Hello,

We sell family games to two large toy chains, and both reopen our prices every spring. For next year we need a table-top quiz robot. It asks true-or-false questions, including five that the players record themselves, and squirts the loser with water. It should look like a small, friendly robot with a face that lights up and shows which of four games is on. Arms and feet needn't move. Players need a "true" and a "false" button that they can slap, and three small keys for power, game and play.

We plan on 100,000 a year. This is a cheap gift, so cost comes before refinement. Our plastics moulder will make and assemble it. Their toolroom builds no tool with more than two side slides, and their line works with hand tools: nobody solders inside a half-built toy.

It has to fit a retail tray 120 mm wide, 100 mm deep and 115 mm high, and weigh no more than 200 g with cells and no water. It runs on two AAA cells (10.5 mm across and 44.5 mm long at most), which parents change with a screwdriver. The cover's screws must not get lost.

It should hold 17 ml of water, filled at a kitchen tap by a child of six. From the table, the squirt should carry half a metre before it lands. It mustn't dribble between shots, and a splash or an overfilled tank mustn't stop it working.

Children are rough. Every button, the arms and the face must take a push of 50 N, and the toy must survive a fall of 0.85 m on to a hard floor. It will be tested to EN 71-1 and EN IEC 62115.

Please send us a design with your reasons, and tell us plainly what still needs proving.

Regards,
Product manager, family games

The designer's answer:

**What the brief really asks**

Water, speech and 3 V electronics have to share a body no larger than a big orange. Three load cases shape it: a 50 N push on the buttons, arms and face, a fall of 0.85 m, and water poured over the filler. The squirt sets the pump. A level jet that starts 92 mm above the table falls for √(2 × 0.092 / 9.81) = 0.137 s, so half a metre needs 3.7 m/s. I aim for 4.6 m/s, which gives 0.63 m.

**Water above the pump, nozzle above the tank**

A tank in the feet would keep the weight low, but the pump would then have to suck air after every filling, and a cheap moulded pump with loose clearances does that badly. So the tank sits high, from 50 to 76 mm, and the pump lies below it at about 34 mm and stays flooded. The tank's room is about 684 mm² by 24.3 mm, or 16.6 ml. The lid's tongue, less the sump, takes 0.1 ml of it, and the filler neck adds 0.9 ml.

The nozzle is at 91.8 mm, above the tank's lid. An overfilled funnel spills down the back at 98.1 mm, which leaves at most 6.3 mm of head on the nozzle. The duckbill valve behind it opens at 1 mbar, or 10 mm of water, so it stays shut.

**Getting 4.6 m/s from two small cells**

A jet of 0.5 mm has an area of 0.196 mm², so 4.6 m/s takes 0.9 ml/s. I allow 20 kPa for the jet, valve and tubes. A piston is the obvious squirter. For a half-second shot of 0.45 ml it could be 8 mm across with a 9 mm stroke. It would push with 1.0 N on a 4.5 mm crank and need 4.5 mN m, over six times what the motor gives. That means a reducer.

A gear pump runs straight on the motor's shaft. Two acetal gears with 14 teeth of module 0.5, 2.9 mm wide, move 2π × 0.5² × 14 × 2.9 = 64 mm³ a turn. At 20 kPa that takes 0.2 mN m before friction, and I estimate 0.45 with it. The motor is rated at 0.7 and stalls at 1.6. At 9,000 rpm the gears sweep 9.6 ml/s, so the pump may leak nine tenths back and still deliver. That is wasteful, but it allows moulded clearances. The pressure loads each gear with about 20 kPa × 8 × 2.9 mm = 0.5 N, which the motor's own bushes and a 1.5 mm steel pin carry easily.

**A seam that holds everything**

A left and right split would run through the face and the nozzle. I split the body into front and rear shells instead, with 2 mm ABS walls and four screws. Ears, arms and base are then trapped in the seam. The shells have a tongue and rebate from the base upward, except behind the arms and where ears and filler pass through.

**A face in layers**

A smoked polycarbonate visor hides everything until it is lit. Behind it lie a black mask with openings for nine lit shapes, a milky green polystyrene diffuser and a black baffle that keeps the light of 14 lamps to the right shapes. The layers lie 0.02 mm apart on curves that follow the body, so a push on the visor passes through them to the baffle, the board and the frame. The visor's flange is wider than the window, so it can't come out forward.

**Answer buttons made for slapping**

The head is taken up by filler and nozzle and the belly by the small keys, so the answer buttons become ears on the shoulders, 40° above level. Children often hit the edge of a cap, not its middle. A press 9.4 mm off the axis in a guide 12 mm long, at a friction of 0.35, loses 2 × 0.35 × 9.4 / 12 = 55% and doesn't jam. After 1.6 mm the cap's rim lands on its ring, so the ring takes a slap, not the switch.

The small keys stop on their own circuit board. Taken as a beam on its outer screws only, 42 mm apart, the 1.2 mm board sees about 140 MPa at 50 N, under half of what FR4 bears.

**Arms on the shell screws**

Each arm has a tab in the seam, held by a shell screw, and a peg above it. If the peg only stopped the arm from twisting and the tab took all 50 N at a lever of 8.2 mm, a 3 mm tab, with a section of 7.3 × 3.05 mm, would see 36 MPa. ABS yields at about 40, and an arm that snaps leaves a sharp stub. So the tabs are 4 mm thick, for 50 × 8.2 / (7.3 × 4.05² / 6) = 20.5 MPa. A push at the arm's outer edge, 52 mm out, has a lever of 12.2 mm and gives 30.6 MPa. The shell screws are 13 mm long, as the next shorter size, 9.5 mm, would reach only 3.7 mm into the front shell behind such a tab. The arm is symmetrical, so one tool serves both sides.

**Tools and materials at 100,000 a year**

This volume pays for moulds for every plastic piece. ABS does most of the work. Acetal goes where pieces slide or mesh in water, and for the nozzle and its elbow. The filler's stopper and seal and the switch domes are pressed silicone, and cell contacts are stamped brass with nickel plating. Drafts are mostly 0.5° to 1.5°, and ribs are about 1.2 mm thick against the 2 mm walls.

The ear rings have hooks under the shells. Steel reaches these through the ring's drain windows, so they need no slide. The filler cup needs two slides, for its hinge eyes, and no tool needs more.

**Keeping water from the electronics**

A splash wall on the frame stands between the tank and the main board. The sockets pass through the wall, with eaves over the upper ones and a roof over the motor's tabs. A membrane closes the microphone's slot. The speaker faces down through 37 holes in the base, under a hood that sheds drips toward eight drains. Tank, lid and filler cup are welded ultrasonically, as are nozzle and elbow.

**Cells, wires and bought parts**

The bay is 50 × 22.6 mm for two AAA cells. Its door closes on a foam gasket, with two captive M2 screws that go into brass inserts. Motor, speaker, microphone, valve, tubes, the pump's seals, screws and connectors are bought. Each lead is soldered to its part on the bench and ends in a plug. The cells' lead is soldered to the inner faces of its two contacts before they go into the rear shell. Tail and wire are 1.2 mm thick together, and a crimped end is under 2.5 mm wide, the plug's pitch. So the slots in the bay's floor are 3 × 3.8 mm, and glue closes them. The plug's housing can't follow the wires and is pushed on to their crimped ends afterwards, by hand. Only the two ear plugs are alike, and their sockets lie 58 mm apart. Two silicone tubes of 2 × 3.5 mm join tank, pump and nozzle.

**Order of assembly and service**

Tank, pump, nozzle, ears and base are built as units. The front shell lies face down and takes the visor, mask, diffuser and keys, then the frame with board, pump and tank. Base and ears drop into the seam and are plugged in. The arms follow, then the rear shell with its four screws, then feet, cells and door. For a repair, the feet and four screws come off and the cells' lead has a loop, so the rear shell can be laid aside.

**Check against the brief**

- Tray: met, at about 104 × 85 × 100 mm in 120 × 100 × 115 mm.
- Mass: 175 g by estimate against 200 g; to be weighed.
- Water: met, but only with the neck full: 17.4 ml up to its top, against 17 ml.
- Filling by a child of six: to be tested. The funnel is 10 mm wide inside, over an 8 mm neck.
- Throw: 0.63 m by calculation. It rests on an estimated pump leakage and on fresh cells, so it is to be tested. Weak cells will shorten it, and the voltage at which it drops under half a metre has to be worked out.
- Dribble: held by the valve on paper while the toy stands upright; to be tested. Tipped on to its face, a full tank puts over 30 mm of head on the nozzle. The valve holds only 10, so it drips. This stays open until a stiffer valve is found that still lets the pump prime.
- Push of 50 N: the key board holds by calculation. The arms' tabs reach about three quarters of ABS's yield stress at worst, and the notch at their screw hole must still be added to that sum. Arms, buttons and visor are still to be tested as built.
- Answer buttons to slap: not met. The robot slides or tips first.
- Fall of 0.85 m, EN 71-1 and EN IEC 62115: to be tested.
- Splashes and an overfilled tank: to be tested. The toy is meant to be splash-proof, not watertight, and the seam has no tongue behind the arms.
- Cells: met. At their largest, two take 11.4 + 10.5 = 21.9 of the bay's 22.6 mm, and a length of 44.5 mm leaves 4.3 mm for the spring. The door's screws stay in it.
- Five recorded questions, lights and sound: to be tested with the circuit.
- Slides: met, two at most.
- Hand tools: not met for the tank and nozzle units, which need an ultrasonic welder. We must ask whether the moulder has one; if not, these units must be bought in welded or joined another way.
- Soldering: met. It is all done on loose parts on the bench, as the cells' contacts go in with their lead already on. Their wide slots leave the glue more to seal, which the splash test must cover.
- Price: not costed. The piece count is high for a cheap toy. Before release the parts list must be priced against a target that the buyer has yet to name, and pieces merged or dropped if it is over.

There are two weaknesses in use. An ear is pushed sideways as well as down. On a smooth table, at a friction of 0.3, the empty robot slides from about 1 N, while a press takes an estimated 2 to 4 N. If its feet can't slide, it tips at about 4 N. Players must steady it with the other hand. Nobody slaps a button that way, so the ears must face more steeply upward and the feet must grip. Grip alone would only turn the slide into a fall. From the cap's present place, 40 mm out and 82 mm up, a press at 60° would meet the table at 40 − 82 / tan 60° = −7 mm, well inside the far foot's edge at −35 mm, and a friction of 1 / tan 60° = 0.58 would stop the slide. New shoulders beside the tank and filler have still to be worked out for this, and pads that grip so well on a wet table. There is also no level sensor, so a dry tank shows only when the squirt fails.

The model that follows has neither the steeper ears nor the pads. The new shoulders alter both shells, so they hold up its release. A sample must then be slapped on a wet table, its arms pushed with 50 N, and the contacts and their lead tried in the rear shell.

design.py (build123d, millimetres) builds the pieces and their assembly, and ends with product, the parts list, where each made piece names the folder of its shop programs. Part 1 of 3:

FILE: design.py
"""Quiz game toy robot: an egg-shaped body with a lit face, two ear buttons, three front keys and a water jet."""

import math
from bisect import bisect
from functools import cache
from itertools import accumulate

from build123d import *


SIDES = (-1, 1)

# Mouldings and screws
WALL = 2
DRAFT = 0.6
RIB, PRESS = 1.2, 0.09
SCREW_D, SHORT, LONG, LONGEST = 2.2, 6.5, 9.5, 13  # tapping screws
PILOT_D, CLEAR_D, BOSS_D, WELL_D, TUBE_D = 1.75, 2.4, 4.6, 4.8, 7.2
BOARD_T, WIRE_DRILL = 1.2, 0.7
PLAY = 0.2  # across a key or stem in its guide
DIRECTOR_H, DIRECTOR_W, SHEAR, SHEAR_L = 0.3, 0.45, 0.2, 1.1  # ultrasonic welds: ridge of 60 degrees in ABS; interference a side and its length in acetal

# Body: half width against height
PROFILE = [(5, 5.1), (12, 5.6), (18, 6.8), (24, 8.7), (29.5, 11.2), (35, 14.8), (40.3, 20.1), (43.5, 26.5), (45, 38), (44.2, 50), (40.5, 62), (32.5, 74.8), (21.3, 85.7), (12.8, 89.2), (5, 90.3)]
WIDTH, HEIGHT = 90, 100
DEPTH = 84
LIP_H, LIP_SPANS = 1.3, [(14, 26.5), (50, HEIGHT)]  # tongue and rebate along the seam, which the arms cover in between
SIDE_SCREW, TOP_SCREW = (37.5, 32), (13.5, 83.5)
HUMP_Z, HUMP_W, HUMP_R, HUMP_LEAN, HUMP_CROWN, HUMP_DOME, HUMP_EDGE, HUMP_BLEND = 82, 30.4, 12, 16, 70, 45, 4, 1.5
HUMP_L, HUMP_CEILING = 42, 96.6
GROOVE_DEPTH, GROOVE_AT_WINDOW = 0.7, 0.2
SIDE_GROOVE = [(30, 45.1), (37, 46.5), (42.6, 47.8), (41.9, 53), (46, 53), (46, 46.1), (37, 44.4), (30, 43)]
BELLY_GROOVE = [(26.5, 39), (26.3, 32.7), (28.6, 31.9), (28, 23.8), (27.3, 11.5), (26, 11.5), (26.6, 23.8), (27.1, 30.8), (24.9, 31.6), (25.1, 39)]
GILL_AT, GILL_L, GILL_W, GILL_PITCH, GILL_SLANT = (30.6, 39.8), 5.2, 1, 2.45, 36

# Face
WINDOW = [(0, 76.4), (3, 76.4), (5.4, 76.5), (6.8, 77.2), (8.3, 78.9), (10.3, 79.8), (12.6, 79.2), (16.8, 76.8), (20.6, 73.5), (24.3, 69), (27.5, 63.4), (29.9, 57.4), (31.1, 52.2), (31.3, 48.5), (30.8, 44.6), (29.2, 40.9), (26.9, 38.1), (23.4, 36), (17.4, 34.2), (8.9, 33), (0, 32.6)]
VISOR_RIM = [(0, 79.8), (6, 79.9), *WINDOW[5:]]
VISOR_LAP, VISOR_GAP, VISOR_EDGE, REBATE = 1.4, 0.15, 0.4, 1
GATE_FLAT = 0.4  # sinks a gate's stub under an edge that fits
VISOR_IN, MASK_IN, DIFFUSER_IN = 2.1, 3.3, 4.4  # depth of each layer's back under the skin
SLOT_Z, SLOT_L, SLOT_H = 38, 5, 2.2
MEMBRANE_LAP, MEMBRANE_T = 1.3, 0.25
ARCH = [[(23.5, 57.7), (23, 63.4), (20.3, 69), (15.8, 72.8), (10.8, 74.3), (6.6, 72.5), (4, 67.8), (3.1, 62)], [(4.3, 62), (5.4, 65.5), (7.3, 68.2), (10, 69.1), (13.5, 67.7), (16.3, 64.1), (18.2, 60.1)]]
LOWER_LID = [[(23, 55.9), (19, 52.7), (12.6, 51.2), (7, 52.3), (4, 55.3), (3.1, 61)], [(4.9, 61), (5.6, 57.4), (7.6, 55), (11.7, 54.4), (16.3, 55.4), (18.4, 58.5)]]
MOUTH = [[(-11.6, 46.2), (-6.3, 42.6), (0, 41.4), (6.3, 42.6), (11.6, 46.2)], [(10.8, 47.3), (6.3, 45.2), (0, 44.6), (-6.3, 45.2), (-10.8, 47.3)]]
ICON_Z, ICON_IN, ICON_OUT = 38.4, 7.7, 18
BAFFLE_CELLS = [  # centre lines of the walls round the right half's lamps
    [(0, 61.5), (11, 61.5), (18.5, 59.5), (25.2, 56.4), (25.2, 63.5), (19.5, 72.3), (12, 75.5), (0, 75.5)],
    [(11, 61.5), (11, 49.3), (21, 49.3), (25.2, 56.4), (18.5, 59.5)],
    [(0, 61.5), (0, 49.3), (11, 49.3), (11, 61.5)],
    [(4, 40.7), (4, 34.8), (13.5, 34.8), (13.5, 43.3)],
    [(13.5, 43.3), (13.5, 34.8), (22.5, 34.8), (22.5, 43.3)]]
CENTRE_CELLS = [[(-13.5, 49.3), (-13.5, 43.3), (-4, 40.7), (4, 40.7), (13.5, 43.3), (13.5, 49.3)], [(-4, 40.7), (-4, 34.8), (4, 34.8), (4, 40.7)]]  # mouth, sound duct
BAFFLE_WALL, LAMP_HOLE_D = 1.2, 3
LAMPS = [(9, 70), (19.5, 64.5), (17.5, 54), (6.5, 54), (5.5, 45.5), (8.5, ICON_Z), (ICON_OUT, ICON_Z)]  # right half
BOARD_Y, BOARD_SEAT = -17, -13  # front of the main board and seat of its screws
BAFFLE_EDGE = [(26.5, 32.5), (26.5, 64), (20.3, 73.2), (12.3, 76.6)]
BOARD_EDGE = [(33, 27.5), (33, 60.5), *BAFFLE_EDGE[2:]]  # the sockets' pins stand beside the baffle
BOARD_SCREWS = [(-18.5, 46.3), (18.5, 46.3), (0, 72.8)]
MIC_D, MIC_H, BOOT_D, BOOT_H, BOOT_SQUEEZE, MIC_PINS = 6, 2.7, 8, 4, 0.3, 1.9

# Front keys
KEY_D, KEY_PITCH, KEY_Z, KEY_DROP, KEY_TRAVEL = 8.5, 13.2, 27.6, 0.6, 1
KEYS = [(-KEY_PITCH, KEY_Z), (0, KEY_Z - KEY_DROP), (KEY_PITCH, KEY_Z)]
KEY_TOP, KEY_TOP_MID, KEY_DOWN, KEY_OUT, KEY_RELIEF = 7.9, 9.6, 13, 17, 0.5
KEY_Y, KEY_FLANGE_D, KEY_FLANGE_T, SLEEVE_D = -32.4, 10.6, 1, 11
KEY_L, KEY_TIP_D = 12.6, KEY_D - 0.15  # keys and sleeves share one taper, of this size so far from the flange
DOME_H, DOME_D, DOME_PRELOAD, OVERTRAVEL, MAT_T, TAIL_D = 3.2, 7.8, 0.15, 0.4, 0.8, 1.6
KEY_BOARD_Y = KEY_Y + KEY_FLANGE_T + DOME_H
KEY_BOARD_EDGE = [(11, 17.5), (24.3, 26), (24.3, 33.4)]
KEY_SCREWS = [(s * x, z) for x, z in [(KEY_PITCH / 2, 20.5), (KEY_PITCH + 8, 29.5)] for s in SIDES]
MAT_TAILS = [(s * KEY_PITCH / 2, KEY_Z - KEY_DROP / 2) for s in SIDES]
KEY_PADS = [(x, 19.3) for x in (-2.7, -0.9, 0.9, 2.7)]

# Ears; heights along the ear count from the underside of its ring
EAR_SEAT, EAR_RISE, EAR_FORWARD = (30.2, 73.3), 40, 8
RING_D, RING_H, RING_SKIRT, NOTCH_W, SKIRT_W = 30, 4.6, 3.2, 7.7, 21.2
CAP_D, CAP_TOP, CAP_CROWN, CAP_MARK = 21, 9.7, 1.3, 0.45
COLLAR_D, COLLAR_IN, CATCH_W, CATCH_H = 27, 11.2, 5.2, 2.4  # the shells' collar under the ring, and its window in the front notch
CAP_RIM, CAP_WALL, EAR_TRAVEL, STEM_D, STEM_KEY_Z = 3, 1.4, 1.6, 4.4, 4.8
GUIDE_D, GUIDE_TOP, GUIDE_L = 7, 6.3, 12
STUB_W, STUB_DEPTH = 2.4, 0.35  # channel for the stub of a cap's gate
SPIGOT_D, SPIGOT_WALL, EAR_SCREW_Y, WASHER_T, HEAD_H = 17, 1.3, 6.3, 0.5, 1.83
HOOK_R, HOOK_T, HOOK_AT, HOOK_ARC = 10.6, 1.8, 40, 33  # four hooks under the shells' wall, each below a drain
RING_FLOOR, GUIDE_END = CAP_RIM - EAR_TRAVEL, GUIDE_TOP - GUIDE_L
EAR_BOARD_W = GUIDE_END - WASHER_T - HEAD_H - DOME_H
EAR_BOARD_EDGE = [(3.5, -9.3), (8.4, -4), (8.4, 4), (3.5, 9.3)]
EAR_SCREWS = [(0, s * EAR_SCREW_Y) for s in SIDES]
EAR_PADS = [(5.6, s * 1.1) for s in SIDES]
EAR_SPRING_D, EAR_SPRING_WIRE, EAR_SPRING_TOP, EAR_SPRING_FREE = 8.8, 0.45, 8, 10.7

# Arms: height, half depth, root just inside the body, reach
ARM_WALL, ARM_GAP = 1.8, 0.1
ARM_ROWS = [(z, -b, b, root, x, 2.8, root) for z, b, root, x in [(25.6, 8.5, 42.6, 52), (35, 8.5, 44, 52), (39, 8.4, 44.4, 51.6), (44, 7.9, 44.3, 50.1), (49, 6.8, 43.8, 47.7), (55, 4.6, 42.5, 44.8)]]
ARM_END = dict(start=(7, "dome"), end=(2, "dome"), at=Plane((0, 0, 0), (0, 0, 1), (1, 0, 0)))
WRIST_GROOVES, FINGER_GROOVES, KNUCKLE_Z, ARM_GROOVE = (35, 38.2), (-5.6, -1.9, 1.9, 5.6), 29.8, 0.5
TAB_T = 4
TABS = [(SIDE_SCREW[0] - 3.4, SIDE_SCREW[1], 7.2), (42.6, 46, 5)]  # screwed tab and peg: inner end, middle, height
SPIGOT_Y = TAB_T / 2 + 0.8  # end of the top bosses, which locate the shells

# Base and feet; a foot's rows run from heel to toe: distance ahead, inner and outer edge, height
BASE_R, BASE_WALL, SHELF_Z, LUG_T, LUG_W, LUG_OUT = 24, 1.8, 12.2, 2.2, 12, 26.3
GRILLE_D, GRILLE_PITCH, DRAIN_D, DRAIN_R = 2.3, 3.6, 1.5, 17.8
FOOT_ROWS = [(u, a, b, 0, h, 2.8, 0) for u, a, b, h in [(-26, 8.4, 25, 10.5), (-8, 10.2, 29.5, 12), (0, 12, 32, 12.5), (13, 15.8, 34.7, 12.6), (21, 18.8, 34.7, 11.7), (35.6, 21.5, 34, 10.6)]]
FOOT_ENDS = dict(start=(9, "dome"), end=(8.5, "dome"), at=Plane((0, 0, 0), (0, -1, 0), (0, 0, 1)))
TOE_STEP, TOE_LINE, TOE_SLANT, FOOT_WALL = 0.6, (28, -22), 38, 2
FOOT_SCREWS, FOOT_PILOT_D, FOOT_SEAT, FOOT_TOP = [(19, -4), (16, 11)], 5.6, 4.6, 8.2
SPEAKER_D, SPEAKER_H, MAGNET_D, SPEAKER_Z, STRAP_SCREW, STRAP_T = 27, 5, 12, 8.6, 16.9, 1.6
HOOD_D, HOOD_H, TERMINAL = 32.4, 3.6, (11.5, 2.5)  # the clamp's hood, and the speaker's terminals under it

# Frame with the splash wall
FRAME_Y, FRAME_T = -11.8, 1.4
FRAME_BACK = FRAME_Y + FRAME_T
FRAME_EDGE = [(31.5, 17.5), (37.6, 24.5), (40.2, 36), (39.7, 50), (37.8, 55), (17, 79.3), (7, 79.3), (4.8, 96)]
FRAME_SCREWS = [(s * x, z) for s in SIDES for x, z in [(36, 47), (31.5, 22)]]
KEY_LEAD_AT, KEY_LEAD_W = (18.8, 19.3), 9  # notch for the front keys' lead
EAVES_Z, ROOF_Z, ROOF_Y, COLLAR_Z = 59.7, 39.2, 5.5, 55  # over the sockets, over the motor's tabs, and round the tank
STOP_W, STOP_WEB = 5, 3  # the stop behind the motor, and the length of the webs behind it

# Tank, filler and nozzle
TANK_W, TANK_L, TANK_R, TANK_Y, TANK_Z, TANK_TOP, TANK_WALL, LID_T = 34, 26, 7, 8.5, 50.5, 76.2, 1.4, 1.5
TANK_SCREWS, TANK_LUG_Y, TANK_LUG_T, TANK_LUG_W = [(-12.2, 46.3), (5.7, 46.3)], 3.5, 1.6, 5.4
NECK_Y, NECK_BORE, NECK_D, NECK_TOP = 4.5, 8, 10.4, 93.4
CUP_W, CUP_FRONT, CUP_Z, CUP_FLOOR, CUP_WALL, CUP_SOCKET = 12.6, -8.5, 95, 96, 1.3, 1.6
SEAL_GAP, SEAL_SQUEEZE, SEAL_TOP = 1.2, 0.35, 98.6
HINGE_Y, HINGE_Z, KNUCKLE_D, HINGE_PIN_D, HINGE_PIN_L, HINGE_BORE = -3.5, 97.75, 3.3, 1.5, 12, 1.6  # the seal and the shells shut the pin in
STOPPER_REST, STOPPER_OPEN = 125, 140  # where the open flap lies on the cup's rim, and how far a finger bends it on
FLAP_Z, FLAP_T, PLUG_L, PLUG_TIGHT, PLUG_WALL, PULL_TAB_W, PULL_TAB_END = 98.2, 1.5, 4.5, 0.5, 1.3, 8, 20.5
OUTLET_X, SUMP_D, SUMP_H = 11, 6, 1.5
TUBE_BORE, TUBE_OD, BARB_D, BARB_L, BARB_RIDGE, BORE_D = 2, 3.5, 2.9, 5, 0.1, 1  # silicone tube 2 x 3.5
RISER_X = 12.2  # where the pressure tube rises
NOZZLE_Z, NOZZLE_D, JET_D = 91.8, 2.5, 0.5
RECESS_W, RECESS_Z, RECESS_Y, RECESS_BEVEL = 8.4, (85.9, 96.3), -15.8, 0.6
PLATE_W, PLATE_Z = 6.5, (87.4, 94.9)
PLATE_BACK, NOZZLE_BODY_D, SHOULDER_Y, SHOULDER_T = RECESS_Y + WALL, 4.2, -10.8, 0.9
VALVE_Y, VALVE_D, VALVE_T, VALVE_FITTED, ELBOW_D, ELBOW_Y, ELBOW_BACK = -8.9, 4, 0.6, 0.48, 6.2, -6.8, -4.1

# Gear pump; heights count from the motor's face
MOTOR_AT, MOTOR_D, MOTOR_FLATS, MOTOR_L, SHAFT_D, SHAFT_FLAT = (-10, -1.5, 30.6), 15.5, 12, 18.6, 1.5, 0.5
MODULE, TEETH, GEAR_W, BACKLASH, TIP_PLAY = 0.5, 14, 2.9, 0.06, 0.12
CENTRES = MODULE * TEETH
PUMP_BACK, PUMP_FLOOR, PUMP_TOP, PUMP_R, COVER_T, COVER_RIM, RIM_R = 3.3, 4.2, 7.3, 8, 2.1, 3.5, 6.1
PORT_Y, PUMP_SCREW, RING_R, CORD_D, LIP_SEAL_D, LIP_SEAL_H, PIN_L = 3.1, 12.9, 6, 1.5, 5, 2, 6
GATE_R, GATE_D, GATE_PIT_D, GATE_PIT = 1.85, 0.6, 1.3, 0.3  # pit in a gear's face, in which the gate's stub lies
PUMP_SCREWS = [(CENTRES / 2 + s * PUMP_SCREW, 0) for s in SIDES]
CLAMP_X, CLAMP_SCREW, CLAMP_W, PAD_T, PAD_FITTED = -22.5, 10.6, 7, 2, 1.4
CLAMP_Y = MOTOR_AT[1] + MOTOR_FLATS / 2 + PAD_FITTED

# Bay for two IEC R03 (AAA) cells
CELL_D, CELL_L, CELL_PITCH, CELL_Y, BAY_Z = 10.3, 44.3, 11.4, 24.2, 35.7
BAY_L, BAY_H, BAY_FLOOR, BAY_WALL, LEDGE_Y = 50, 22.6, 18.9, 1.5, 28.3
DOOR_W, DOOR_H, DOOR_R, DOOR_GAP, GASKET_T, GASKET_FITTED = 56, 29, 5, 0.2, 2, 1.35
DOOR_SCREWS = [(0, BAY_Z - 17.6), (0, BAY_Z + 18.6)]  # unequal, so that the door fits one way only
DOOR_SCREW_L, DOOR_THREAD_L, WAIST_D, RETAINER_D, RETAINER_T, INSERT_D, INSERT_L = 8, 3, 1.4, 3.6, 0.4, 3, 4  # captive M2 screws
DOOR_SEAT = LEDGE_Y + DOOR_SCREW_L - DOOR_THREAD_L
GASKET_EDGES = [(DOOR_W - 0.1, DOOR_H - 0.1, DOOR_R), (DOOR_W - 6.2, DOOR_H - 6.2, 1.9)]  # outside and inside: width, height, corner
CONTACT_T, CONTACT_W, CONTACT_H, CONTACT_TAIL = 0.3, 9, 9, 3.4
CELL_SPRING_D, CELL_SPRING_WIRE, CELL_SPRING_FREE = 4.4, 0.5, 7  # it bears on a ring of 3.9, inside the cell's flat of 4.3
TAIL_EYE, TAIL_EYE_D = 3.3, 1.2
DIMPLE_D, DIMPLE_H = 2, 0.6  # 0.55 behind the slot's lips: a plus pip of 0.8 reaches it, a reversed cell does not
CELL_SPRING_L = BAY_L - CELL_L - 2 * CONTACT_T - DIMPLE_H
END_DIMPLES = [(0, CELL_Y - BAY_FLOOR)]
BRIDGE_DIMPLES = [(s * CELL_PITCH / 2, CELL_Y - BAY_FLOOR) for s in SIDES]
CELL_ZS = [BAY_Z + s * CELL_PITCH / 2 for s in SIDES]

# Upright JST sockets on the back of the main board, which stand through the splash wall: series, poles, middle, turn.
# Only the ears' are alike, and neither ear's lead reaches the other's socket.
JST = {"PH": (2, 3.9, 4.5, 6), "XH": (2.5, 4.9, 5.75, 7)}  # pitch, length beyond the poles, width, height
SOCKET_X, SOCKET_ROW_Z, EAR_SOCKET_Z, PLUG_OUT, WIRE_D = 29, 31, 55, 2, 0.9
SOCKETS = {
    "cells": ("XH", 3, (SOCKET_X, 43), 90), "motor": ("XH", 2, (-SOCKET_X, 45.6), -90),
    "true ear": ("PH", 3, (-SOCKET_X, EAR_SOCKET_Z), -90), "false ear": ("PH", 3, (SOCKET_X, EAR_SOCKET_Z), 90),
    "speaker": ("PH", 2, (SOCKET_X, SOCKET_ROW_Z), 0), "keys": ("PH", 4, (KEY_LEAD_AT[0], SOCKET_ROW_Z), 0)}


def front(y=0.0):
    """The plane across the robot at y, as seen from the front: x to the right, z up."""
    return Plane.XZ.offset(-y)


def lean(length, draft=DRAFT):
    return abs(length) * math.tan(math.radians(draft))


def mirrored(half):
    """The whole of an outline that is given by its right half."""
    return [*half, *((-x, z) for x, z in reversed(half))]


def polygon(points):
    face = Face(Wire.make_polygon(points))
    return face if face.normal_at().Z > 0 else Face(Wire.make_polygon(points[::-1]))


def inset(points, by):
    return Face(polygon(points).outer_wire().offset_2d(-by, kind=Kind.INTERSECTION))


def block(x0, x1, y0, y1, z0, z1):
    return Solid.make_box(abs(x1 - x0), abs(y1 - y0), abs(z1 - z0), Plane((min(x0, x1), min(y0, y1), min(z0, z1))))


def turned(*profile):
    """A solid of revolution about Z from (radius, height) points."""
    return Solid.revolve(Face(Wire.make_polygon([(r, 0, z) for r, z in profile])), 360, Axis.Z)


def peg(tip, root, d, draft=DRAFT):
    """A boss or hole that is d across at its tip and widens by the draft toward its root."""
    way = Vector(root) - Vector(tip)
    plane = Plane(tip, z_dir=way)
    return Solid.make_cone(d / 2, d / 2 + lean(way.length, draft), way.length, plane) if draft else Solid.make_cylinder(d / 2, way.length, plane)


def peg_y(at, tip, root, d, draft=DRAFT):
    return peg((at[0], tip, at[1]), (at[0], root, at[1]), d, draft)


def peg_z(at, tip, root, d, draft=DRAFT):
    return peg((*at, tip), (*at, root), d, draft)


def pilot(mouth, floor):
    """A cored hole for a tapping screw, with its lead-in."""
    way = Vector(floor) - Vector(mouth)
    r, deep = PILOT_D / 2, way.length
    return Plane(mouth, z_dir=way) * turned((0, -0.01), (r + 0.3, -0.01), (r, 0.3), (r - lean(deep, 0.5), deep), (0, deep))


def rib(x0, x1, z0, z1, tip, root):
    """A drafted rib along y, of the given size at its tip."""
    g = lean(root - tip)
    (x0, x1), (z0, z1) = sorted((x0, x1)), sorted((z0, z1))
    return Solid.make_loft([Wire.make_polygon([(x0 - e, y, z0 - e), (x1 + e, y, z0 - e), (x1 + e, y, z1 + e), (x0 - e, y, z1 + e)]) for y, e in ((tip, 0), (root, g))], ruled=True)


def prism(face, y0=-60.0, y1=0.0):
    """A front view outline drawn out along y."""
    return Solid.extrude(front(y0) * face, (0, y1 - y0, 0))


def drafted(face, y0, y1, draft=DRAFT):
    """A front view outline at y0 that narrows by the draft toward y1."""
    with BuildPart() as p:
        extrude(front(y0) * face, abs(y1 - y0), dir=(0, y1 - y0, 0), taper=draft)
    return p.part


def rounded_box(w, h, r, at=(0, 0)):
    with BuildSketch() as s:
        with Locations(at):
            RectangleRounded(w, h, r)
    return s.face()


def stadium(length, width, at=(0, 0), angle=0):
    with BuildSketch() as s:
        with Locations(at):
            SlotOverall(length, width, rotation=angle)
    return s.face()


def grown(points, off):
    """The points of a smooth anticlockwise outline, moved outward by off."""
    curve = Edge.make_spline(points)
    ways = [curve.tangent_at(Vector(p)) for p in points]
    return [(x + off * t.Y, z - off * t.X) for (x, z), t in zip(points, ways)]


@cache
def profile(off=0.0):
    """The right half of the body's outline, off outside its skin."""
    points = grown(PROFILE, off)
    return Face(Wire([Edge.make_spline(points), *Wire.make_polygon([points[-1], (0, points[-1][1]), (0, points[0][1]), points[0]], close=False).edges()]))


@cache
def egg(off=0.0, seam=90):
    """The body, off outside its skin: lofted through level ellipses, a little flatter than they are wide."""
    line, flat = Edge.make_spline(grown(PROFILE, off)), (DEPTH / 2 + off) / (WIDTH / 2 + off)
    turns = [math.radians(seam + angle) for angle in range(0, 360, 15)]
    ellipse = lambda r, z: Edge.make_spline([(r * math.cos(a), r * flat * math.sin(a), z) for a in turns], periodic=True, parameters=list(range(len(turns) + 1)))
    return Solid.make_loft([Wire([ellipse(p.X, p.Y)]) for p in (line @ (k / 24) for k in range(25))])


def rear_egg(off=0.0):
    return egg(off, -90)


def symmetric(half, off=0.0):
    """A smooth outline from its right half, top to bottom, grown by off."""
    right = grown(half[::-1], off)
    right = [(0, half[-1][1] - off), *right[1:-1], (0, half[0][1] + off)]
    left = [(-x, z) for x, z in reversed(right)]
    return Face(Wire([Edge.make_spline(right, [(1, 0), (-1, 0)]), Edge.make_spline(left, [(-1, 0), (1, 0)])]))


def segment(curves, side=1):
    """A lit segment between two curves."""
    a, b = ([(side * x, z) for x, z in curve] for curve in curves)
    return Face(Wire([Edge.make_spline(a), Edge.make_line(a[-1], b[0]), Edge.make_spline(b), Edge.make_line(b[-1], a[0])]))


def section(x, y0, y1, z0, z1, n, mid, slope, side):
    """The outline across X at x: y0 to y1 wide at height mid, z0 to z1 high. n: 2 an ellipse, 3 full, 6 nearly square; (above, below) if they differ. Both halves lean in from mid by slope, the draft."""
    y, half, edges = (y0 + y1) / 2, (y1 - y0) / 2, []
    for high, power in zip((z1 - mid, z0 - mid), n if isinstance(n, tuple) else (n, n)):
        if abs(high) < 1e-6:
            edges.append(Edge.make_line((x, y1, mid), (x, y0, mid)))
            continue
        lean = min(slope * abs(high), 0.6 * half)
        turns = [k * math.pi / 400 for k in range(401)]
        rise = [abs(math.sin(t)) ** (2 / power) if 0 < k < 400 else 0 for k, t in enumerate(turns)]
        fine = [Vector(x, y + (half - lean * r) * math.copysign(abs(math.cos(t)) ** (2 / power), math.cos(t)), mid + high * r) for t, r in zip(turns, rise)]
        run = [0, *accumulate((b - a).length for a, b in zip(fine, fine[1:]))]
        spots = [(bisect(run, s := run[-1] * k / 12) - 1, s) for k in range(1, 12)]
        points = [fine[0], *(fine[i] + (fine[i + 1] - fine[i]) * ((s - run[i]) / (run[i + 1] - run[i])) for i, s in spots), fine[-1]]
        ways = [Vector(0, -lean, way * high).normalized() * (run[-1] / 12) for way in (1, -1)]
        edges.append(Edge.make_spline(points, ways, parameters=list(range(13)), scale=False))
    return Wire([edges[side < 0], Edge.make_line((x, y0, mid), (x, y1, mid))] if side else edges)


def rounded(s, depth, how):
    """Rows that close the end s over depth: a "dome", a barrel about "y" or "z" (which narrows at its tip, for draft), or "flat" with an edge of that radius."""
    x, y0, y1, z0, z1, n, mid = s
    y, out = (y0 + y1) / 2, []
    for f in (0.12, 0.2, 0.3, 0.4, 0.5, 0.6, 0.7, 0.8, 0.87, 0.93, 0.97, 0.99, 1):
        fy, fz = {"dome": (f, f), "y": (1, f), "z": (f, 1 - (1 - f) ** 4 * 1.3), "flat": (1, 1)}[how]
        edge = abs(depth) * (1 - f) * (how == "flat")
        out.append((x + depth * (1 - math.sqrt(1 - f * f)), y + (y0 - y) * fy + edge, y + (y1 - y) * fy - edge, mid + (z0 - mid) * fz + edge, mid + (z1 - mid) * fz - edge, n, mid))
    return out


def even(rows):
    """Rows at even steps, on curves that pass through the given ones and never overshoot them: a loft through uneven sections bulges."""
    flat = [(*r[:5], *(r[5] if isinstance(r[5], tuple) else (r[5], r[5])), r[6]) for r in rows]
    steps = [math.hypot(b[0] - a[0], max(abs(v - u) for u, v in zip(a[1:5], b[1:5]))) for a, b in zip(flat, flat[1:])]
    rates = [[(v - u) / h for u, v in zip(a, b)] for a, b, h in zip(flat, flat[1:], steps)]
    slopes = [rates[0], *([2 * p * q / (p + q) if p * q > 0 else 0 for p, q in zip(a, b)] for a, b in zip(rates, rates[1:])), rates[-1]]
    out, count = [], min(max(round(sum(steps) / 15), 20), 40)
    for i in range(count):
        s, k = i * sum(steps) / (count - 1), 0
        while k < len(steps) - 1 and s > steps[k]:
            s, k = s - steps[k], k + 1
        t, h = s / steps[k], steps[k]
        r = [(1 + 2 * t) * (1 - t) ** 2 * a + t * (1 - t) ** 2 * h * p + t * t * (3 - 2 * t) * b + t * t * (t - 1) * h * q for a, b, p, q in zip(flat[k], flat[k + 1], slopes[k], slopes[k + 1])]
        out.append((*r[:5], (r[5], r[6]), r[7]))
    return out


def laid(rows, wall, start, end, past):
    rows = [(*r[:5], r[5] if len(r) > 5 else 2.5, r[6] if len(r) > 6 else (r[3] + r[4]) / 2) for r in rows]
    if wall:
        slope = lambda k, i: (rows[min(k + 1, len(rows) - 1)][i] - rows[max(k - 1, 0)][i]) / (rows[min(k + 1, len(rows) - 1)][0] - rows[max(k - 1, 0)][0])
        rows = [(r[0], *(r[i] + wall * math.hypot(1, slope(k, i)) * (1 if i % 2 else -1) for i in range(1, 5)), *r[5:]) for k, r in enumerate(rows)]
    for way, how in ((1, start), (-1, end)):
        first, rest = (rows[0], rows[1:]) if way > 0 else (rows[-1], rows[-2::-1])
        first = (first[0] + way * (wall if how else -past * bool(wall)), *first[1:])
        rows = ((rounded(first, way * max(how[0] - wall, 1), how[1]) if how else [first]) + rest)[::way]
    return even(rows)


def body(rows, wall=0.0, start=None, end=None, side=0, past=1.0, draft=1.5, at=Plane.XY):
    """A smooth solid along X through rows (x, y0, y1, z0, z1, n, mid); n and mid may be left off; mid = z0 (a flat bottom) is for solid bodies with square or dome ends only.
    start, end: (depth, "dome", "y", "z" or "flat") closes that end inside the first or last x, round or with an edge radius, and the next row lies further in than depth; None cuts it square and leaves it open.
    With wall: the room inside, which runs past an open end. side: 1 or -1 gives only what lies above or below mid; a room then reaches 1 past it, so that a half shell is the one less the other. at: where X, Y and Z lie."""
    rows = [(*r[:6], r[6] - side * bool(wall)) for r in laid(rows, wall, start, end, past)]
    near = [(rows[max(k - 1, 0)], rows[min(k + 1, len(rows) - 1)]) for k in range(len(rows))]
    steep = [min(math.hypot(1, max(abs(b[1] - a[1]), abs(b[2] - a[2])) / (b[0] - a[0])), 4) for a, b in near]
    return Solid.make_loft([at * section(*r, math.tan(math.radians(draft)) * s, side) for r, s in zip(rows, steep)])


# Shells


def crown_of_hump(off=0.0):
    """The hump's top, which is curved along and across the head."""
    r, w = HUMP_DOME + off, HUMP_W / 2 + 3
    edge, axis = HEIGHT - HUMP_DOME + math.sqrt(r * r - w * w), HEIGHT - HUMP_CROWN
    outline = Wire([Edge.make_three_point_arc((-w, 0, edge), (0, 0, HEIGHT + off), (w, 0, edge)), *Wire.make_polygon([(w, 0, edge), (w, 0, axis), (-w, 0, axis), (-w, 0, edge)], close=False).edges()])
    about = Axis((0, 0, axis), (1, 0, 0))
    return Solid.revolve(Face(outline).rotate(about, -45), 90, about)


@cache
def hump(half, off=0.0):
    """The hump on the head; it narrows from the seam toward that half, for draft."""
    with BuildPart() as p:
        with BuildSketch(Plane.XY.offset(HUMP_Z)) as plan:
            add(polygon(mirrored([(HUMP_W / 2 + off - s * half * lean(HUMP_L / 2, 1.5), s * (HUMP_L / 2 + off)) for s in SIDES])))
            fillet(plan.vertices(), HUMP_R + off)
        extrude(amount=HEIGHT + 1 - HUMP_Z, taper=HUMP_LEAN)
        add(crown_of_hump(off), mode=Mode.INTERSECT)
        fillet(p.faces().sort_by(Axis.Z)[-1].edges(), HUMP_EDGE + off)
    return p.part


def ear_plane(side, forward=EAR_FORWARD):
    """An ear's frame: origin on the underside of its ring, z outward, y rearward."""
    rise, turn = math.radians(EAR_RISE), math.radians(forward)
    way = Vector(side * math.cos(rise) * math.cos(turn), -math.sin(turn), math.sin(rise) * math.cos(turn))
    return Plane(Vector(side * EAR_SEAT[0], 0, EAR_SEAT[1]) + way * RING_SKIRT, (math.sin(rise), 0, -side * math.cos(rise)), way)


def shoulder(side, half):
    """The frame of a shoulder's flat. The rear one falls away from the seam, for draft."""
    return ear_plane(side, EAR_FORWARD if half < 0 else -1)


def shoulder_cuts(half, off=0.0):
    return [shoulder(s, half) * peg_z((0, 0), off - RING_SKIRT, 9, 48, 0) for s in SIDES]


def half_space(half):
    return block(-70, 70, 0, half * 70, -10, 120)


def filler(grow, z0, z1, draft=0.0):
    """The filler cup's outline, grown and drawn up from z0 to z1: square at the hinge and round behind the neck."""
    r = CUP_W / 2 + grow
    with BuildPart() as p:
        with BuildSketch(Plane.XY.offset(z0)):
            with BuildLine():
                FilletPolyline((-r, NECK_Y), (-r, CUP_FRONT - grow), (r, CUP_FRONT - grow), (r, NECK_Y), radius=CUP_WALL + 0.5 + grow)
                ThreePointArc((r, NECK_Y), (0, NECK_Y + r), (-r, NECK_Y))
            make_face()
        extrude(amount=z1 - z0, taper=draft)
    return p.part


def spillway():
    """The groove for the stopper's tab, by which an overfilled cup runs off down the back."""
    return rib(-PULL_TAB_W / 2 - 0.3, PULL_TAB_W / 2 + 0.3, FLAP_Z - 0.1, HEIGHT + 2, NECK_Y, PULL_TAB_END)


def seam_openings(half):
    """Where ears, arms, base and filler pass through the seam."""
    ears = [ear_plane(s) * peg_z((0, 0), -9, 4, SPIGOT_D + 0.1, 0) & shoulder(s, half) * block(-20, 20, -20, 20, -7, 0.5) for s in SIDES]
    x, y = SIDE_SCREW[0], TAB_T / 2 + 0.16
    arms = [block(s * (x + 3.8), s * (x + 9), -y, y, z - h / 2 - 0.25, z + h / 2 + 0.25) for s in SIDES for _, z, h in TABS]
    keys = [block(s * (BASE_R - 1), s * (BASE_R + 1.5), -1.5, 1.5, SHELF_Z - 1.3, SHELF_Z + 1) for s in SIDES]
    return [*ears, *arms, *keys, peg_z((0, 0), 3, SHELF_Z + 1, 2 * BASE_R, 0), filler(SEAL_GAP, CUP_Z, HEIGHT + 1)]


@cache
def shell_solid(half, off=0.0):
    """The filled front (-1) or rear (1) half of the body with its hump and flat shoulders."""
    with BuildPart() as p:
        add(egg(off, -90 * half))
        add(hump(half, off))
        add(half_space(half), mode=Mode.INTERSECT)
        if not off:
            foot = [e for e in p.edges().filter_by_position(Axis.Z, HUMP_Z + 1, PROFILE[-1][1]) if e.geom_type == GeomType.BSPLINE and abs(e.center().Y) > 0.1]
            fillet(foot, HUMP_BLEND)
        add(shoulder_cuts(half, off), mode=Mode.SUBTRACT)
    return p.part


def collar(half):
    """What a shell shows in the notches of an ear's ring. The front part has a window, in which the ring's tab keeps it from turning."""
    r, post, window = COLLAR_D / 2, NOTCH_W / 2 - 0.15, CATCH_W / 2
    with BuildPart() as p:
        with BuildSketch(Plane.XY.offset(-0.1)):
            add([polygon([(s * COLLAR_IN, -half), (s * (COLLAR_IN + lean(r, 2)), half * r), (s * (r + 1), half * r), (s * (r + 1), -half)]) for s in SIDES])
            if half < 0:
                add(polygon(mirrored([(post - lean(r, 1), -r - 1), (post, -2)])))
            Circle(r, mode=Mode.INTERSECT)
        extrude(amount=-RING_SKIRT - 1)
        if half < 0:
            extrude(Pos(0, 0, -CATCH_H) * polygon(mirrored([(window + lean(r, 1), -r - 1), (window, -1)])), CATCH_H, dir=(0, 0, 1), mode=Mode.SUBTRACT)
    return p.part


def shell_blank(half):
    """A hollow half shell with its ear collars, the shelf for the base and the openings in the seam."""
    with BuildPart() as room:
        add(shell_solid(half, -WALL))
        add(drafted(polygon(mirrored([(60, SHELF_Z - lean(2 * BASE_R)), (60, HUMP_CEILING + lean(HUMP_L / 2))])), 0, half * 50), mode=Mode.INTERSECT)
    with BuildPart() as p:
        add(shell_solid(half))
        for s in SIDES:
            add(shoulder(s, half) * collar(half) & half_space(half))
        add(room.part, mode=Mode.SUBTRACT)
        add(seam_openings(half), mode=Mode.SUBTRACT)
    return p.part


def seam_lips(outer, inner, more, y0):
    """The tongue of the seam, or its rebate: it runs from the base over shoulders and hump to the filler."""
    outline = lambda depth: shell_solid(1, -depth).faces().filter_by(Plane.XZ).sort_by(Axis.Y)[0]
    band = Solid.extrude(Pos(0, y0, 0) * outline(outer), (0, LIP_H + more - y0, 0)) - Solid.extrude(Pos(0, -5, 0) * outline(inner), (0, 10, 0))
    right = [band & block(CUP_W / 2 + SEAL_GAP - 4 * more, 60, -9, 9, z0 - more, z1 + more) for z0, z1 in LIP_SPANS]
    right[1] -= ear_plane(1, 0) * peg_z((0, 0), -9, 0, SPIGOT_D + 0.5 - 4 * more, 0)
    return [*right, *(lip.mirror(Plane.YZ) for lip in right)]


def arch(width, span, grow=0.0):
    """The outline of the nozzle's recess or plate: square below and round above."""
    with BuildSketch() as s:
        with Locations((0, sum(span) / 2)):
            Rectangle(width + 2 * grow, span[1] - span[0] + 2 * grow)
        fillet(s.vertices().group_by(Axis.Y)[-1], 0.45 * width + grow)
        fillet(s.vertices().group_by(Axis.Y)[0], 0.4 + max(grow, 0))
    return s.face()


def recess_bevel():
    """The blend round the nozzle's recess, which follows the hump's front."""
    slope = math.radians(HUMP_LEAN)
    face = Plane((0, -HUMP_L / 2, HUMP_Z), (1, 0, 0), (0, -math.cos(slope), math.sin(slope)))
    span = (0, (RECESS_Z[1] - HUMP_Z) / math.cos(slope))
    cone = Solid.make_loft([(face.offset(d) * arch(RECESS_W, span, RECESS_BEVEL + 0.15 + d)).outer_wire() for d in (-RECESS_BEVEL - 0.4, 1)], ruled=True)
    return cone & rib(-9, 9, RECESS_Z[0] + 0.1, HEIGHT, RECESS_Y - 0.2, RECESS_Y - 8)


def key_clearance():
    """What the visor's flange and the mask leave free for the keys' sleeves."""
    return [peg_y(at, -50, -20, SLEEVE_D + 1, 0) for at in KEYS]


def make_front_shell():
    with BuildPart() as inside:  # bosses and key sleeves
        for s in SIDES:
            add(peg_y((s * SIDE_SCREW[0], SIDE_SCREW[1]), -TAB_T / 2, -30, BOSS_D))
            add(peg_y((s * TOP_SCREW[0], TOP_SCREW[1]), SPIGOT_Y, -25, BOSS_D))
        add([peg_y(at, FRAME_Y, -32, BOSS_D) for at in FRAME_SCREWS])
        add([peg_y(at, KEY_BOARD_Y, -42, BOSS_D) for at in KEY_SCREWS])
        add([peg_y(at, KEY_Y, -45, SLEEVE_D, 1.5) for at in KEYS])
        add([rib(s * (KEY_PITCH + 4.8), s * (KEY_PITCH + 6.8), KEY_Z, KEY_Z + 2.6, KEY_Y, -42) for s in SIDES])  # webs from sleeves to bosses
        add(egg(-0.8), mode=Mode.INTERSECT)
    with BuildPart() as grooves:
        for s in SIDES:
            add([drafted(inset([(s * x, z) for x, z in line], -lean(16, 0.7)), -42, -3, 0.7) for line in (SIDE_GROOVE, BELLY_GROOVE)])
            add([prism(stadium(GILL_L, GILL_W, (s * GILL_AT[0], GILL_AT[1] - k * GILL_PITCH), s * GILL_SLANT)) for k in range(3)])
        add(egg(-GROOVE_DEPTH), mode=Mode.SUBTRACT)
        add(prism(symmetric(VISOR_RIM, VISOR_LAP + 0.7), -60, -10) & egg(-GROOVE_AT_WINDOW), mode=Mode.SUBTRACT)  # shallower over the rebate
    with BuildPart() as p:
        add(shell_blank(-1))
        add(prism(symmetric(VISOR_RIM, VISOR_LAP + VISOR_GAP), -60, -10) & egg(-REBATE), mode=Mode.SUBTRACT)
        add(inside.part)
        add(drafted(arch(RECESS_W, RECESS_Z, 1.4), RECESS_Y - 4, PLATE_BACK) & shell_solid(-1, -1.2))
        add(seam_lips(1.06, WALL - 0.02, 0, 0))
        add(prism(symmetric(WINDOW), -60, -15), mode=Mode.SUBTRACT)
        add(grooves.part, mode=Mode.SUBTRACT)
        add([drafted(arch(RECESS_W, RECESS_Z, 0.2), RECESS_Y - 8, RECESS_Y, 1.5), recess_bevel()], mode=Mode.SUBTRACT)
        add(prism(arch(PLATE_W, PLATE_Z), -25, -12), mode=Mode.SUBTRACT)
        for x, z in KEYS:
            add(peg_y((x, z), KEY_Y - KEY_L, KEY_Y + 1, KEY_TIP_D + PLAY), mode=Mode.SUBTRACT)
            add(peg_y((x, z), KEY_Y - 0.3, KEY_Y + 0.1, KEY_D + 0.25, 40), mode=Mode.SUBTRACT)
            add(block(x - 0.8, x + 0.8, KEY_Y - 2.1, KEY_Y + 1, z - SLEEVE_D / 2 - 0.2, z), mode=Mode.SUBTRACT)
        holes = [((s * SIDE_SCREW[0], SIDE_SCREW[1]), -TAB_T / 2, 15.5) for s in SIDES] + [((s * TOP_SCREW[0], TOP_SCREW[1]), SPIGOT_Y, 17) for s in SIDES]
        holes += [(at, FRAME_Y, 9) for at in FRAME_SCREWS] + [(at, KEY_BOARD_Y, 5.9) for at in KEY_SCREWS]
        add([pilot((x, y, z), (x, y - deep, z)) for (x, z), y, deep in holes], mode=Mode.SUBTRACT)
    return p.part


def door_outline(grow=0.0):
    with BuildSketch() as s:
        with Locations((0, BAY_Z)):
            RectangleRounded(DOOR_W + 2 * grow, DOOR_H + 2 * grow, DOOR_R + grow)
        SlotCenterPoint((0, sum(z for _, z in DOOR_SCREWS) / 2), DOOR_SCREWS[1], TUBE_D + 2 * (DOOR_GAP + grow))
    return s.face()


def bay_box(grow, y1):
    """The room of the cells, grown into its walls."""
    g = lean(y1 - BAY_FLOOR)
    return drafted(rounded_box(BAY_L + 2 * (grow + g), BAY_H + 2 * (grow + g), 0.8 + grow, (0, BAY_Z)), y1, BAY_FLOOR - grow)


def door_recess(grow):
    return drafted(door_outline(grow + lean(16)), LEDGE_Y + 16, LEDGE_Y - grow)


def shell_screws():
    """Each screw that closes the shells: place and the height of its head's seat."""
    return [((s * x, z), y) for s in SIDES for (x, z), y in ((SIDE_SCREW, TAB_T / 2 + 1.8), (TOP_SCREW, SPIGOT_Y + 1.8))]


def well_mouths(grow=0.0):
    """Each screw well opens outward where it leaves the skin, so that its rim has no feather edge."""
    width = WELL_D + 0.5 + 2 * (grow + lean(20))
    mouth = lambda at, angle, y: drafted(Pos(*at) * Rot(0, 0, angle) * stadium(width + 8, width, (4, 0)), y + 20, y - grow)
    right = [mouth(SIDE_SCREW, 0, 16), mouth(TOP_SCREW, 60, 11.2)]
    return [*right, *(m.mirror(Plane.YZ) for m in right)]


def make_rear_shell():
    with BuildPart() as inside:
        add([peg_y(at, TAB_T / 2, 32, TUBE_D) for at, _ in shell_screws()])
        add([bay_box(BAY_WALL, LEDGE_Y), door_recess(BAY_WALL)])
        add([peg_y(at, LEDGE_Y - INSERT_L - 2.2, LEDGE_Y, 2 * INSERT_D) for at in DOOR_SCREWS])
        for s in SIDES:  # ribs that carry the tank and keep it forward and down
            add(rib(s * 7 - RIB / 2, s * 7 + RIB / 2, TANK_Z - 6, TANK_Z - 0.2, 10, LEDGE_Y))
            add(rib(s * 7 - RIB / 2, s * 7 + RIB / 2, 64, HUMP_Z - 0.5, 12, 42) - rib(-20, 20, 50, TANK_TOP + LID_T + 0.1, TANK_Y + TANK_L / 2 + 0.1, 0))
        add(rear_egg(-1.2), mode=Mode.INTERSECT)
    with BuildPart() as bay:
        add(bay_box(0, LEDGE_Y + 1))
        for s in SIDES:  # slots that hold the contacts by their edges
            add(rib(s * (BAY_L / 2 - 1.4), s * 30, 10, 60, LEDGE_Y + 1, BAY_FLOOR), mode=Mode.SUBTRACT)
        for s, z, w in [(-1, BAY_Z, CONTACT_W + CELL_PITCH), *((1, z, CONTACT_W) for z in CELL_ZS)]:
            add(rib(s * (BAY_L / 2 - CONTACT_T - 0.02), s * BAY_L / 2, z - w / 2, z + w / 2, BAY_FLOOR, LEDGE_Y + 1))
            add(rib(s * 20, s * (BAY_L / 2 - 0.2), z - w / 2 + 0.9, z + w / 2 - 0.9, BAY_FLOOR, LEDGE_Y + 1))
        add([block(BAY_L / 2 - 3, BAY_L / 2, BAY_FLOOR - 2, BAY_FLOOR, z - CONTACT_TAIL / 2 - 0.2, z + CONTACT_TAIL / 2 + 0.2) for z in CELL_ZS])  # the tails pass with their wires on
        add(rib(-15, 15, BAY_Z - 0.7, BAY_Z + 0.7, CELL_Y - 2, BAY_FLOOR), mode=Mode.SUBTRACT)
    with BuildPart() as p:
        add(shell_blank(1))
        add(seam_lips(1.02, WALL + 1, 0.15, -1), mode=Mode.SUBTRACT)
        add(inside.part)
        add([door_recess(0), bay.part, *well_mouths()], mode=Mode.SUBTRACT)
        for at, seat in shell_screws():
            add([peg_y(at, seat, 36, WELL_D), peg_y(at, 0, seat + 1, CLEAR_D, 0)], mode=Mode.SUBTRACT)
        add([peg_y((s * TOP_SCREW[0], TOP_SCREW[1]), SPIGOT_Y, 0, BOSS_D + 0.25, 10) for s in SIDES], mode=Mode.SUBTRACT)
        for at in DOOR_SCREWS:  # blind holes for M2 heat-set inserts
            add([peg_y(at, LEDGE_Y - INSERT_L - 1, LEDGE_Y + 1, INSERT_D - 0.06, 0), peg_y(at, LEDGE_Y - 0.3, LEDGE_Y + 0.1, INSERT_D - 0.1, 45)], mode=Mode.SUBTRACT)
        add(spillway(), mode=Mode.SUBTRACT)
    return p.part


def make_battery_door():
    rim = LEDGE_Y + GASKET_FITTED
    with BuildPart() as hollow:
        add(drafted(rounded_box(DOOR_W - 3.2, DOOR_H - 3.2, DOOR_R - 1.6, (0, BAY_Z)), rim, 45))
        add(rear_egg(-1.6), mode=Mode.INTERSECT)
        add([rib(x - 0.5, x + 0.5, 10, 60, CELL_Y + CELL_D / 2 + 0.3, 45) for x in (-12, 12)], mode=Mode.SUBTRACT)
    with BuildPart() as p:
        add(drafted(door_outline(-DOOR_GAP), rim, 45))
        add(rear_egg(), mode=Mode.INTERSECT)
        add(hollow.part, mode=Mode.SUBTRACT)
        for at in DOOR_SCREWS:
            add(peg_y(at, LEDGE_Y, rim + 0.5, RETAINER_D + 2.2, 0))
            add([peg_y(at, DOOR_SEAT, 45, WELL_D - 0.2), peg_y(at, LEDGE_Y - 1, 35, CLEAR_D - 0.2, 0)], mode=Mode.SUBTRACT)
            add(peg_y(at, LEDGE_Y + DOOR_THREAD_L + RETAINER_T + 0.1, LEDGE_Y - 1, RETAINER_D + 0.2), mode=Mode.SUBTRACT)  # room for the undone thread and its retainer
    return p.part


def make_door_gasket():
    with BuildPart() as p:
        with BuildSketch():
            RectangleRounded(*GASKET_EDGES[0])
            RectangleRounded(*GASKET_EDGES[1], mode=Mode.SUBTRACT)
        extrude(amount=GASKET_T)
    return p.part


def contact_outline(width, tail):
    """The right half of a contact: a plate with a lead-in, a barb, and a solder tail if it has one."""
    w = width / 2
    plate = [(w - 0.5, 0), (w - 0.1, 0.8), (w - 0.1, 3), (w + 0.095, 4.4), (w + 0.095, 4.8), (w - 0.2, 5.2), (w - 0.2, CONTACT_H - 0.6), (w - 0.8, CONTACT_H)]
    return [(CONTACT_TAIL / 2 - 0.4, -5), (CONTACT_TAIL / 2, -4.6), (CONTACT_TAIL / 2, 0), *plate] if tail else plate


def dimple(z):
    """The emboss on which a cell's pip lands or a spring is centred, standing on height z."""
    return turned((0, z), (DIMPLE_D / 2 + DIMPLE_H, z), (DIMPLE_D / 2, z + DIMPLE_H), (0, z + DIMPLE_H))


def make_end_contact():
    with BuildPart() as p:
        with BuildSketch():
            add(polygon(mirrored(contact_outline(CONTACT_W, True))))
            with Locations((0, -TAIL_EYE)):
                Circle(TAIL_EYE_D / 2, mode=Mode.SUBTRACT)
        extrude(amount=CONTACT_T)
        with Locations(*END_DIMPLES):
            add(dimple(CONTACT_T))
            add(dimple(0), mode=Mode.SUBTRACT)
    return p.part


def make_bridge_contact():
    with BuildPart() as p:
        extrude(polygon(mirrored(contact_outline(CONTACT_W + CELL_PITCH, False))), CONTACT_T)
        with Locations(*BRIDGE_DIMPLES):
            add(dimple(CONTACT_T))
            add(dimple(0), mode=Mode.SUBTRACT)
    return p.part


def coil(outer, wire, length):
    with BuildPart() as p:
        with BuildSketch():
            Circle(outer / 2)
            Circle(outer / 2 - wire, mode=Mode.SUBTRACT)
        extrude(amount=length)
    return p.part


def make_cell_spring():
    return coil(CELL_SPRING_D, CELL_SPRING_WIRE, CELL_SPRING_L)


# Face


def slot(grow=0.0):
    return prism(stadium(SLOT_L + grow, SLOT_H + grow, (0, SLOT_Z)))


def make_visor():
    with BuildPart() as flange:
        add(prism(symmetric(VISOR_RIM, VISOR_LAP)) & egg(-REBATE - 0.04))
        add(key_clearance(), mode=Mode.SUBTRACT)
        add(block(max(x for x, _ in VISOR_RIM) + VISOR_LAP - GATE_FLAT, WIDTH, -60, 0, 0, HEIGHT), mode=Mode.SUBTRACT)  # flat for the gate
    with BuildPart() as p:
        add(prism(symmetric(WINDOW, -VISOR_GAP)) & egg(0.1))
        fillet(p.faces().sort_by(Axis.Y)[0].edges(), VISOR_EDGE)
        add(flange.part)
        add([egg(-VISOR_IN), slot()], mode=Mode.SUBTRACT)
    return p.part

def icons():
    """Windows for the four games: a bomb, a ring of dots, a question and a microphone."""
    with BuildSketch() as s:
        with Locations((-ICON_OUT - 1.5, ICON_Z)):
            Circle(1.6)
            with Locations((1.5, 0.85)):
                Rectangle(3, 0.6, rotation=30)
        with Locations((-ICON_OUT + 1.6, ICON_Z + 1.8)):
            RegularPolygon(1.5, 3, rotation=90)
            RegularPolygon(1.5, 3, rotation=-90)
        with Locations((-ICON_IN, ICON_Z)):
            with PolarLocations(2, 6):
                Circle(0.6)
        with Locations((ICON_IN, ICON_Z)):
            Circle(2.2)
            Circle(1.15, mode=Mode.SUBTRACT)
            with Locations((1.5, -1.5)):
                Rectangle(2.4, 0.9, rotation=-45)
            with Locations((-1.4, 1.4)):
                Rectangle(3, 0.7, rotation=-45, mode=Mode.SUBTRACT)  # a bridge holds the middle
        with Locations((ICON_OUT, ICON_Z + 0.3)):
            Circle(2.7)
            Circle(1.7, mode=Mode.SUBTRACT)
            Rectangle(6, 3, align=(Align.CENTER, Align.MIN), mode=Mode.SUBTRACT)
        with Locations((ICON_OUT, ICON_Z + 1.4)):
            SlotOverall(3.8, 1.6, rotation=90)
    return s.faces()


def make_face_mask():
    with BuildPart() as p:
        add(prism(symmetric(VISOR_RIM, VISOR_LAP)) & egg(-VISOR_IN - 0.02))
        add([egg(-MASK_IN), *key_clearance()], mode=Mode.SUBTRACT)
        windows = [segment(MOUTH), *(segment(curves, s) for curves in (ARCH, LOWER_LID) for s in SIDES), *icons()]
        add([slot(), *map(prism, windows)], mode=Mode.SUBTRACT)
        add(slot(2 * MEMBRANE_LAP + 0.3) - egg(-VISOR_IN - MEMBRANE_T - 0.02), mode=Mode.SUBTRACT)  # seat that backs the membrane
        add([peg_y(at, -30.5, -40, 2) & egg(-2.8) for at in BOARD_SCREWS[:2]])  # locating pins
    return p.part


def make_diffuser():
    with BuildPart() as p:
        add(prism(symmetric(VISOR_RIM, -1.4)) & egg(-MASK_IN - 0.02))
        add([egg(-DIFFUSER_IN), slot(0.4), *(peg_y(at, -25, -45, 2.3, 0) for at in BOARD_SCREWS[:2])], mode=Mode.SUBTRACT)
    return p.part


def make_light_baffle():
    cells = [*CENTRE_CELLS, *([(s * x, z) for x, z in cell] for cell in BAFFLE_CELLS for s in SIDES)]
    outline = mirrored([(22.5, 34.8), (22.5, 43.3), (13.5, 43.3), (13.5, 49.3), (21, 49.3), (25.2, 56.4), (25.2, 63.5), (19.5, 72.3), (12, 75.5)])
    plate, top, half = BOARD_Y - RIB, -39, BAFFLE_WALL / 2 + lean(20, 0.5)
    with BuildPart() as p:
        add(drafted(inset(outline, -half), plate, top, 0.5))
        add([drafted(inset(cell, half), plate, top, -0.5) for cell in cells], mode=Mode.SUBTRACT)
        add([peg_y(at, top, plate, BOSS_D + 0.3) for at in BOARD_SCREWS])
        add(egg(-DIFFUSER_IN - 0.02), mode=Mode.INTERSECT)
        add(prism(polygon(mirrored(BAFFLE_EDGE)), plate, BOARD_Y))
        add(peg_y((0, SLOT_Z), BOARD_Y - BOOT_H - 1, plate, BOOT_D + 2))
        add([peg_y((0, SLOT_Z), BOARD_Y - BOOT_H + BOOT_SQUEEZE, BOARD_Y, BOOT_D), peg_y((0, SLOT_Z), BOARD_Y, BOARD_Y - 6, 2.5, 0)], mode=Mode.SUBTRACT)
        add([peg_y((s * x, z), BOARD_Y, plate - 0.5, LAMP_HOLE_D, 0) for x, z in LAMPS for s in SIDES], mode=Mode.SUBTRACT)
        add([pilot((x, BOARD_Y, z), (x, BOARD_Y - deep, z)) for (x, z), deep in zip(BOARD_SCREWS, (12, 12, 6.5))], mode=Mode.SUBTRACT)
        add([peg_y(at, -30.1, top, 2.2) for at in BOARD_SCREWS[:2]], mode=Mode.SUBTRACT)
    return p.part


def make_microphone_boot():
    bore, r = 0.94 * MIC_D / 2, BOOT_D / 2 + 0.1
    with BuildPart() as p:
        add(turned((bore, 0), (r, 0), (r, BOOT_H - 0.6), (r - 0.6, BOOT_H), (1.5, BOOT_H), (1.5, MIC_H), (bore, MIC_H)))
    return p.part


def bare_board(edge, holes):
    with BuildPart() as p:
        with BuildSketch():
            add(polygon(mirrored(edge)))
            for at, d in holes:
                with Locations(at):
                    Circle(d / 2, mode=Mode.SUBTRACT)
        extrude(amount=BOARD_T)
    return p.part


def make_main_board():
    return bare_board(BOARD_EDGE, [(at, CLEAR_D) for at in BOARD_SCREWS] + [((s * MIC_PINS / 2, SLOT_Z), 0.7) for s in SIDES])


# Front keys


def key_button(top, out, sign):
    """A hollow key whose face follows the belly; z points out of the shell, from the flange."""
    face = Plane((0, 0, top), z_dir=(math.tan(math.radians(out)), -math.tan(math.radians(KEY_DOWN)), 1))
    r, leg = KEY_D / 2, DOME_H - KEY_TRAVEL
    with BuildPart() as p:
        add(peg_z((0, 0), KEY_L, 0, KEY_TIP_D))
        split(bisect_by=face, keep=Keep.BOTTOM)
        fillet(p.faces().sort_by(Axis.Z)[-1].edges(), 0.6)
        add(extrude(sign, top + 4, mode=Mode.PRIVATE) & face * block(-9, 9, -9, 9, -0.5, KEY_RELIEF))
        add(peg_z((0, 0), -KEY_FLANGE_T, 0, KEY_FLANGE_D, 0))
        add(block(-0.6, 0.6, -r + 0.5, -r - 0.9, 0, 1.9))  # key against turning
        add([block(-1.2, 1.2, s * 4.1, s * 5.1, -KEY_FLANGE_T, -KEY_FLANGE_T - leg) for s in SIDES])  # stop legs
        hollow = peg_z((0, 0), top + 3, -KEY_FLANGE_T, KEY_D - 2.6) - peg_z((0, 0), -KEY_FLANGE_T, top + 3, 2.2)
        add(hollow & face * block(-9, 9, -9, 9, -20, -1.4), mode=Mode.SUBTRACT)
    return p.part


def make_play_button():
    with BuildSketch() as sign:
        RegularPolygon(2.9, 3)
        fillet(sign.vertices(), 0.3)
    return key_button(KEY_TOP, -KEY_OUT, sign.sketch)


def make_power_button():
    with BuildSketch() as sign:
        Circle(2.5)
        Circle(1.7, mode=Mode.SUBTRACT)
        with Locations((0, 2)):
            Rectangle(2, 3, mode=Mode.SUBTRACT)
        with Locations((0, 1.2)):
            SlotOverall(3, 0.8, rotation=90)
    return key_button(KEY_TOP_MID, 0, sign.sketch)


def make_mode_button():
    with BuildSketch() as sign:
        with GridLocations(2.5, 2.5, 2, 2):
            RectangleRounded(1.9, 1.9, 0.3)
    return key_button(KEY_TOP, KEY_OUT, sign.sketch)


def dome(travel, preload=0.0):
    """A silicone spring that closes its contact OVERTRAVEL before the key's stop."""
    gap, top = travel + preload - OVERTRAVEL, DOME_H + preload
    # Its tip is a moulded-in carbon pill, drawn as part of it
    return turned((0, gap), (1.3, gap), (1.5, 1.8), (2.9, 0.5), (2.9, 0), (DOME_D / 2, 0), (DOME_D / 2, MAT_T), (3.4, MAT_T), (2, 2.1), (1.9, top), (0, top))


def make_key_mat():
    with BuildPart() as p:
        with BuildSketch():
            with Locations(*MAT_TAILS):
                Rectangle(KEY_PITCH - 6.6, 4)
        extrude(amount=MAT_T)
        with Locations(*KEYS):
            add(dome(KEY_TRAVEL, DOME_PRELOAD))
        add([peg_z(at, -BOARD_T - 1.2, 0, TAIL_D, 2) for at in MAT_TAILS])
    return p.part


def make_key_board():
    return bare_board(KEY_BOARD_EDGE, [(at, CLEAR_D) for at in KEY_SCREWS] + [(at, TAIL_D) for at in MAT_TAILS] + [(at, WIRE_DRILL) for at in KEY_PADS])


# Ears


def hook_sectors(half, inner, outer, more=0.0):
    """Where the two hooks under the front or rear shell lie; each sector narrows downward from the ring's floor, for draft."""
    arc = HOOK_ARC + 2 * more
    with BuildPart() as sector:
        with BuildSketch(Plane.XY.offset(RING_FLOOR + 0.2)):
            with BuildLine():
                a, b = (CenterArc((0, 0), r, -arc / 2, arc) for r in (inner, outer))
                Line(a @ 0, b @ 0)
                Line(a @ 1, b @ 1)
            make_face()
        extrude(amount=EAR_BOARD_W, taper=1)
    return [Rot(0, 0, half * angle) * sector.part for angle in (HOOK_AT, 180 - HOOK_AT)]


def under_shell(half):
    """The frame, in an ear's own, of the underside of the front or rear shell's wall."""
    return ear_plane(1).location.inverse() * shoulder(1, half).location * Pos(0, 0, -RING_SKIRT - WALL - 0.05)


def ear_drains(depth=0.0):
    """Windows in the ring's floor: they let water out on to the shoulder, and the steel that forms the hooks passes through them."""
    spigot, lead_in = SPIGOT_D / 2, turned((0, -depth), (HOOK_R - 0.6, -depth), (HOOK_R + 1, -depth - 0.8), (HOOK_R + 3, 12), (0, 12))
    return [sector & under_shell(half) * lead_in for half in SIDES for sector in hook_sectors(half, spigot - 0.25, HOOK_R + 0.1, 1)]
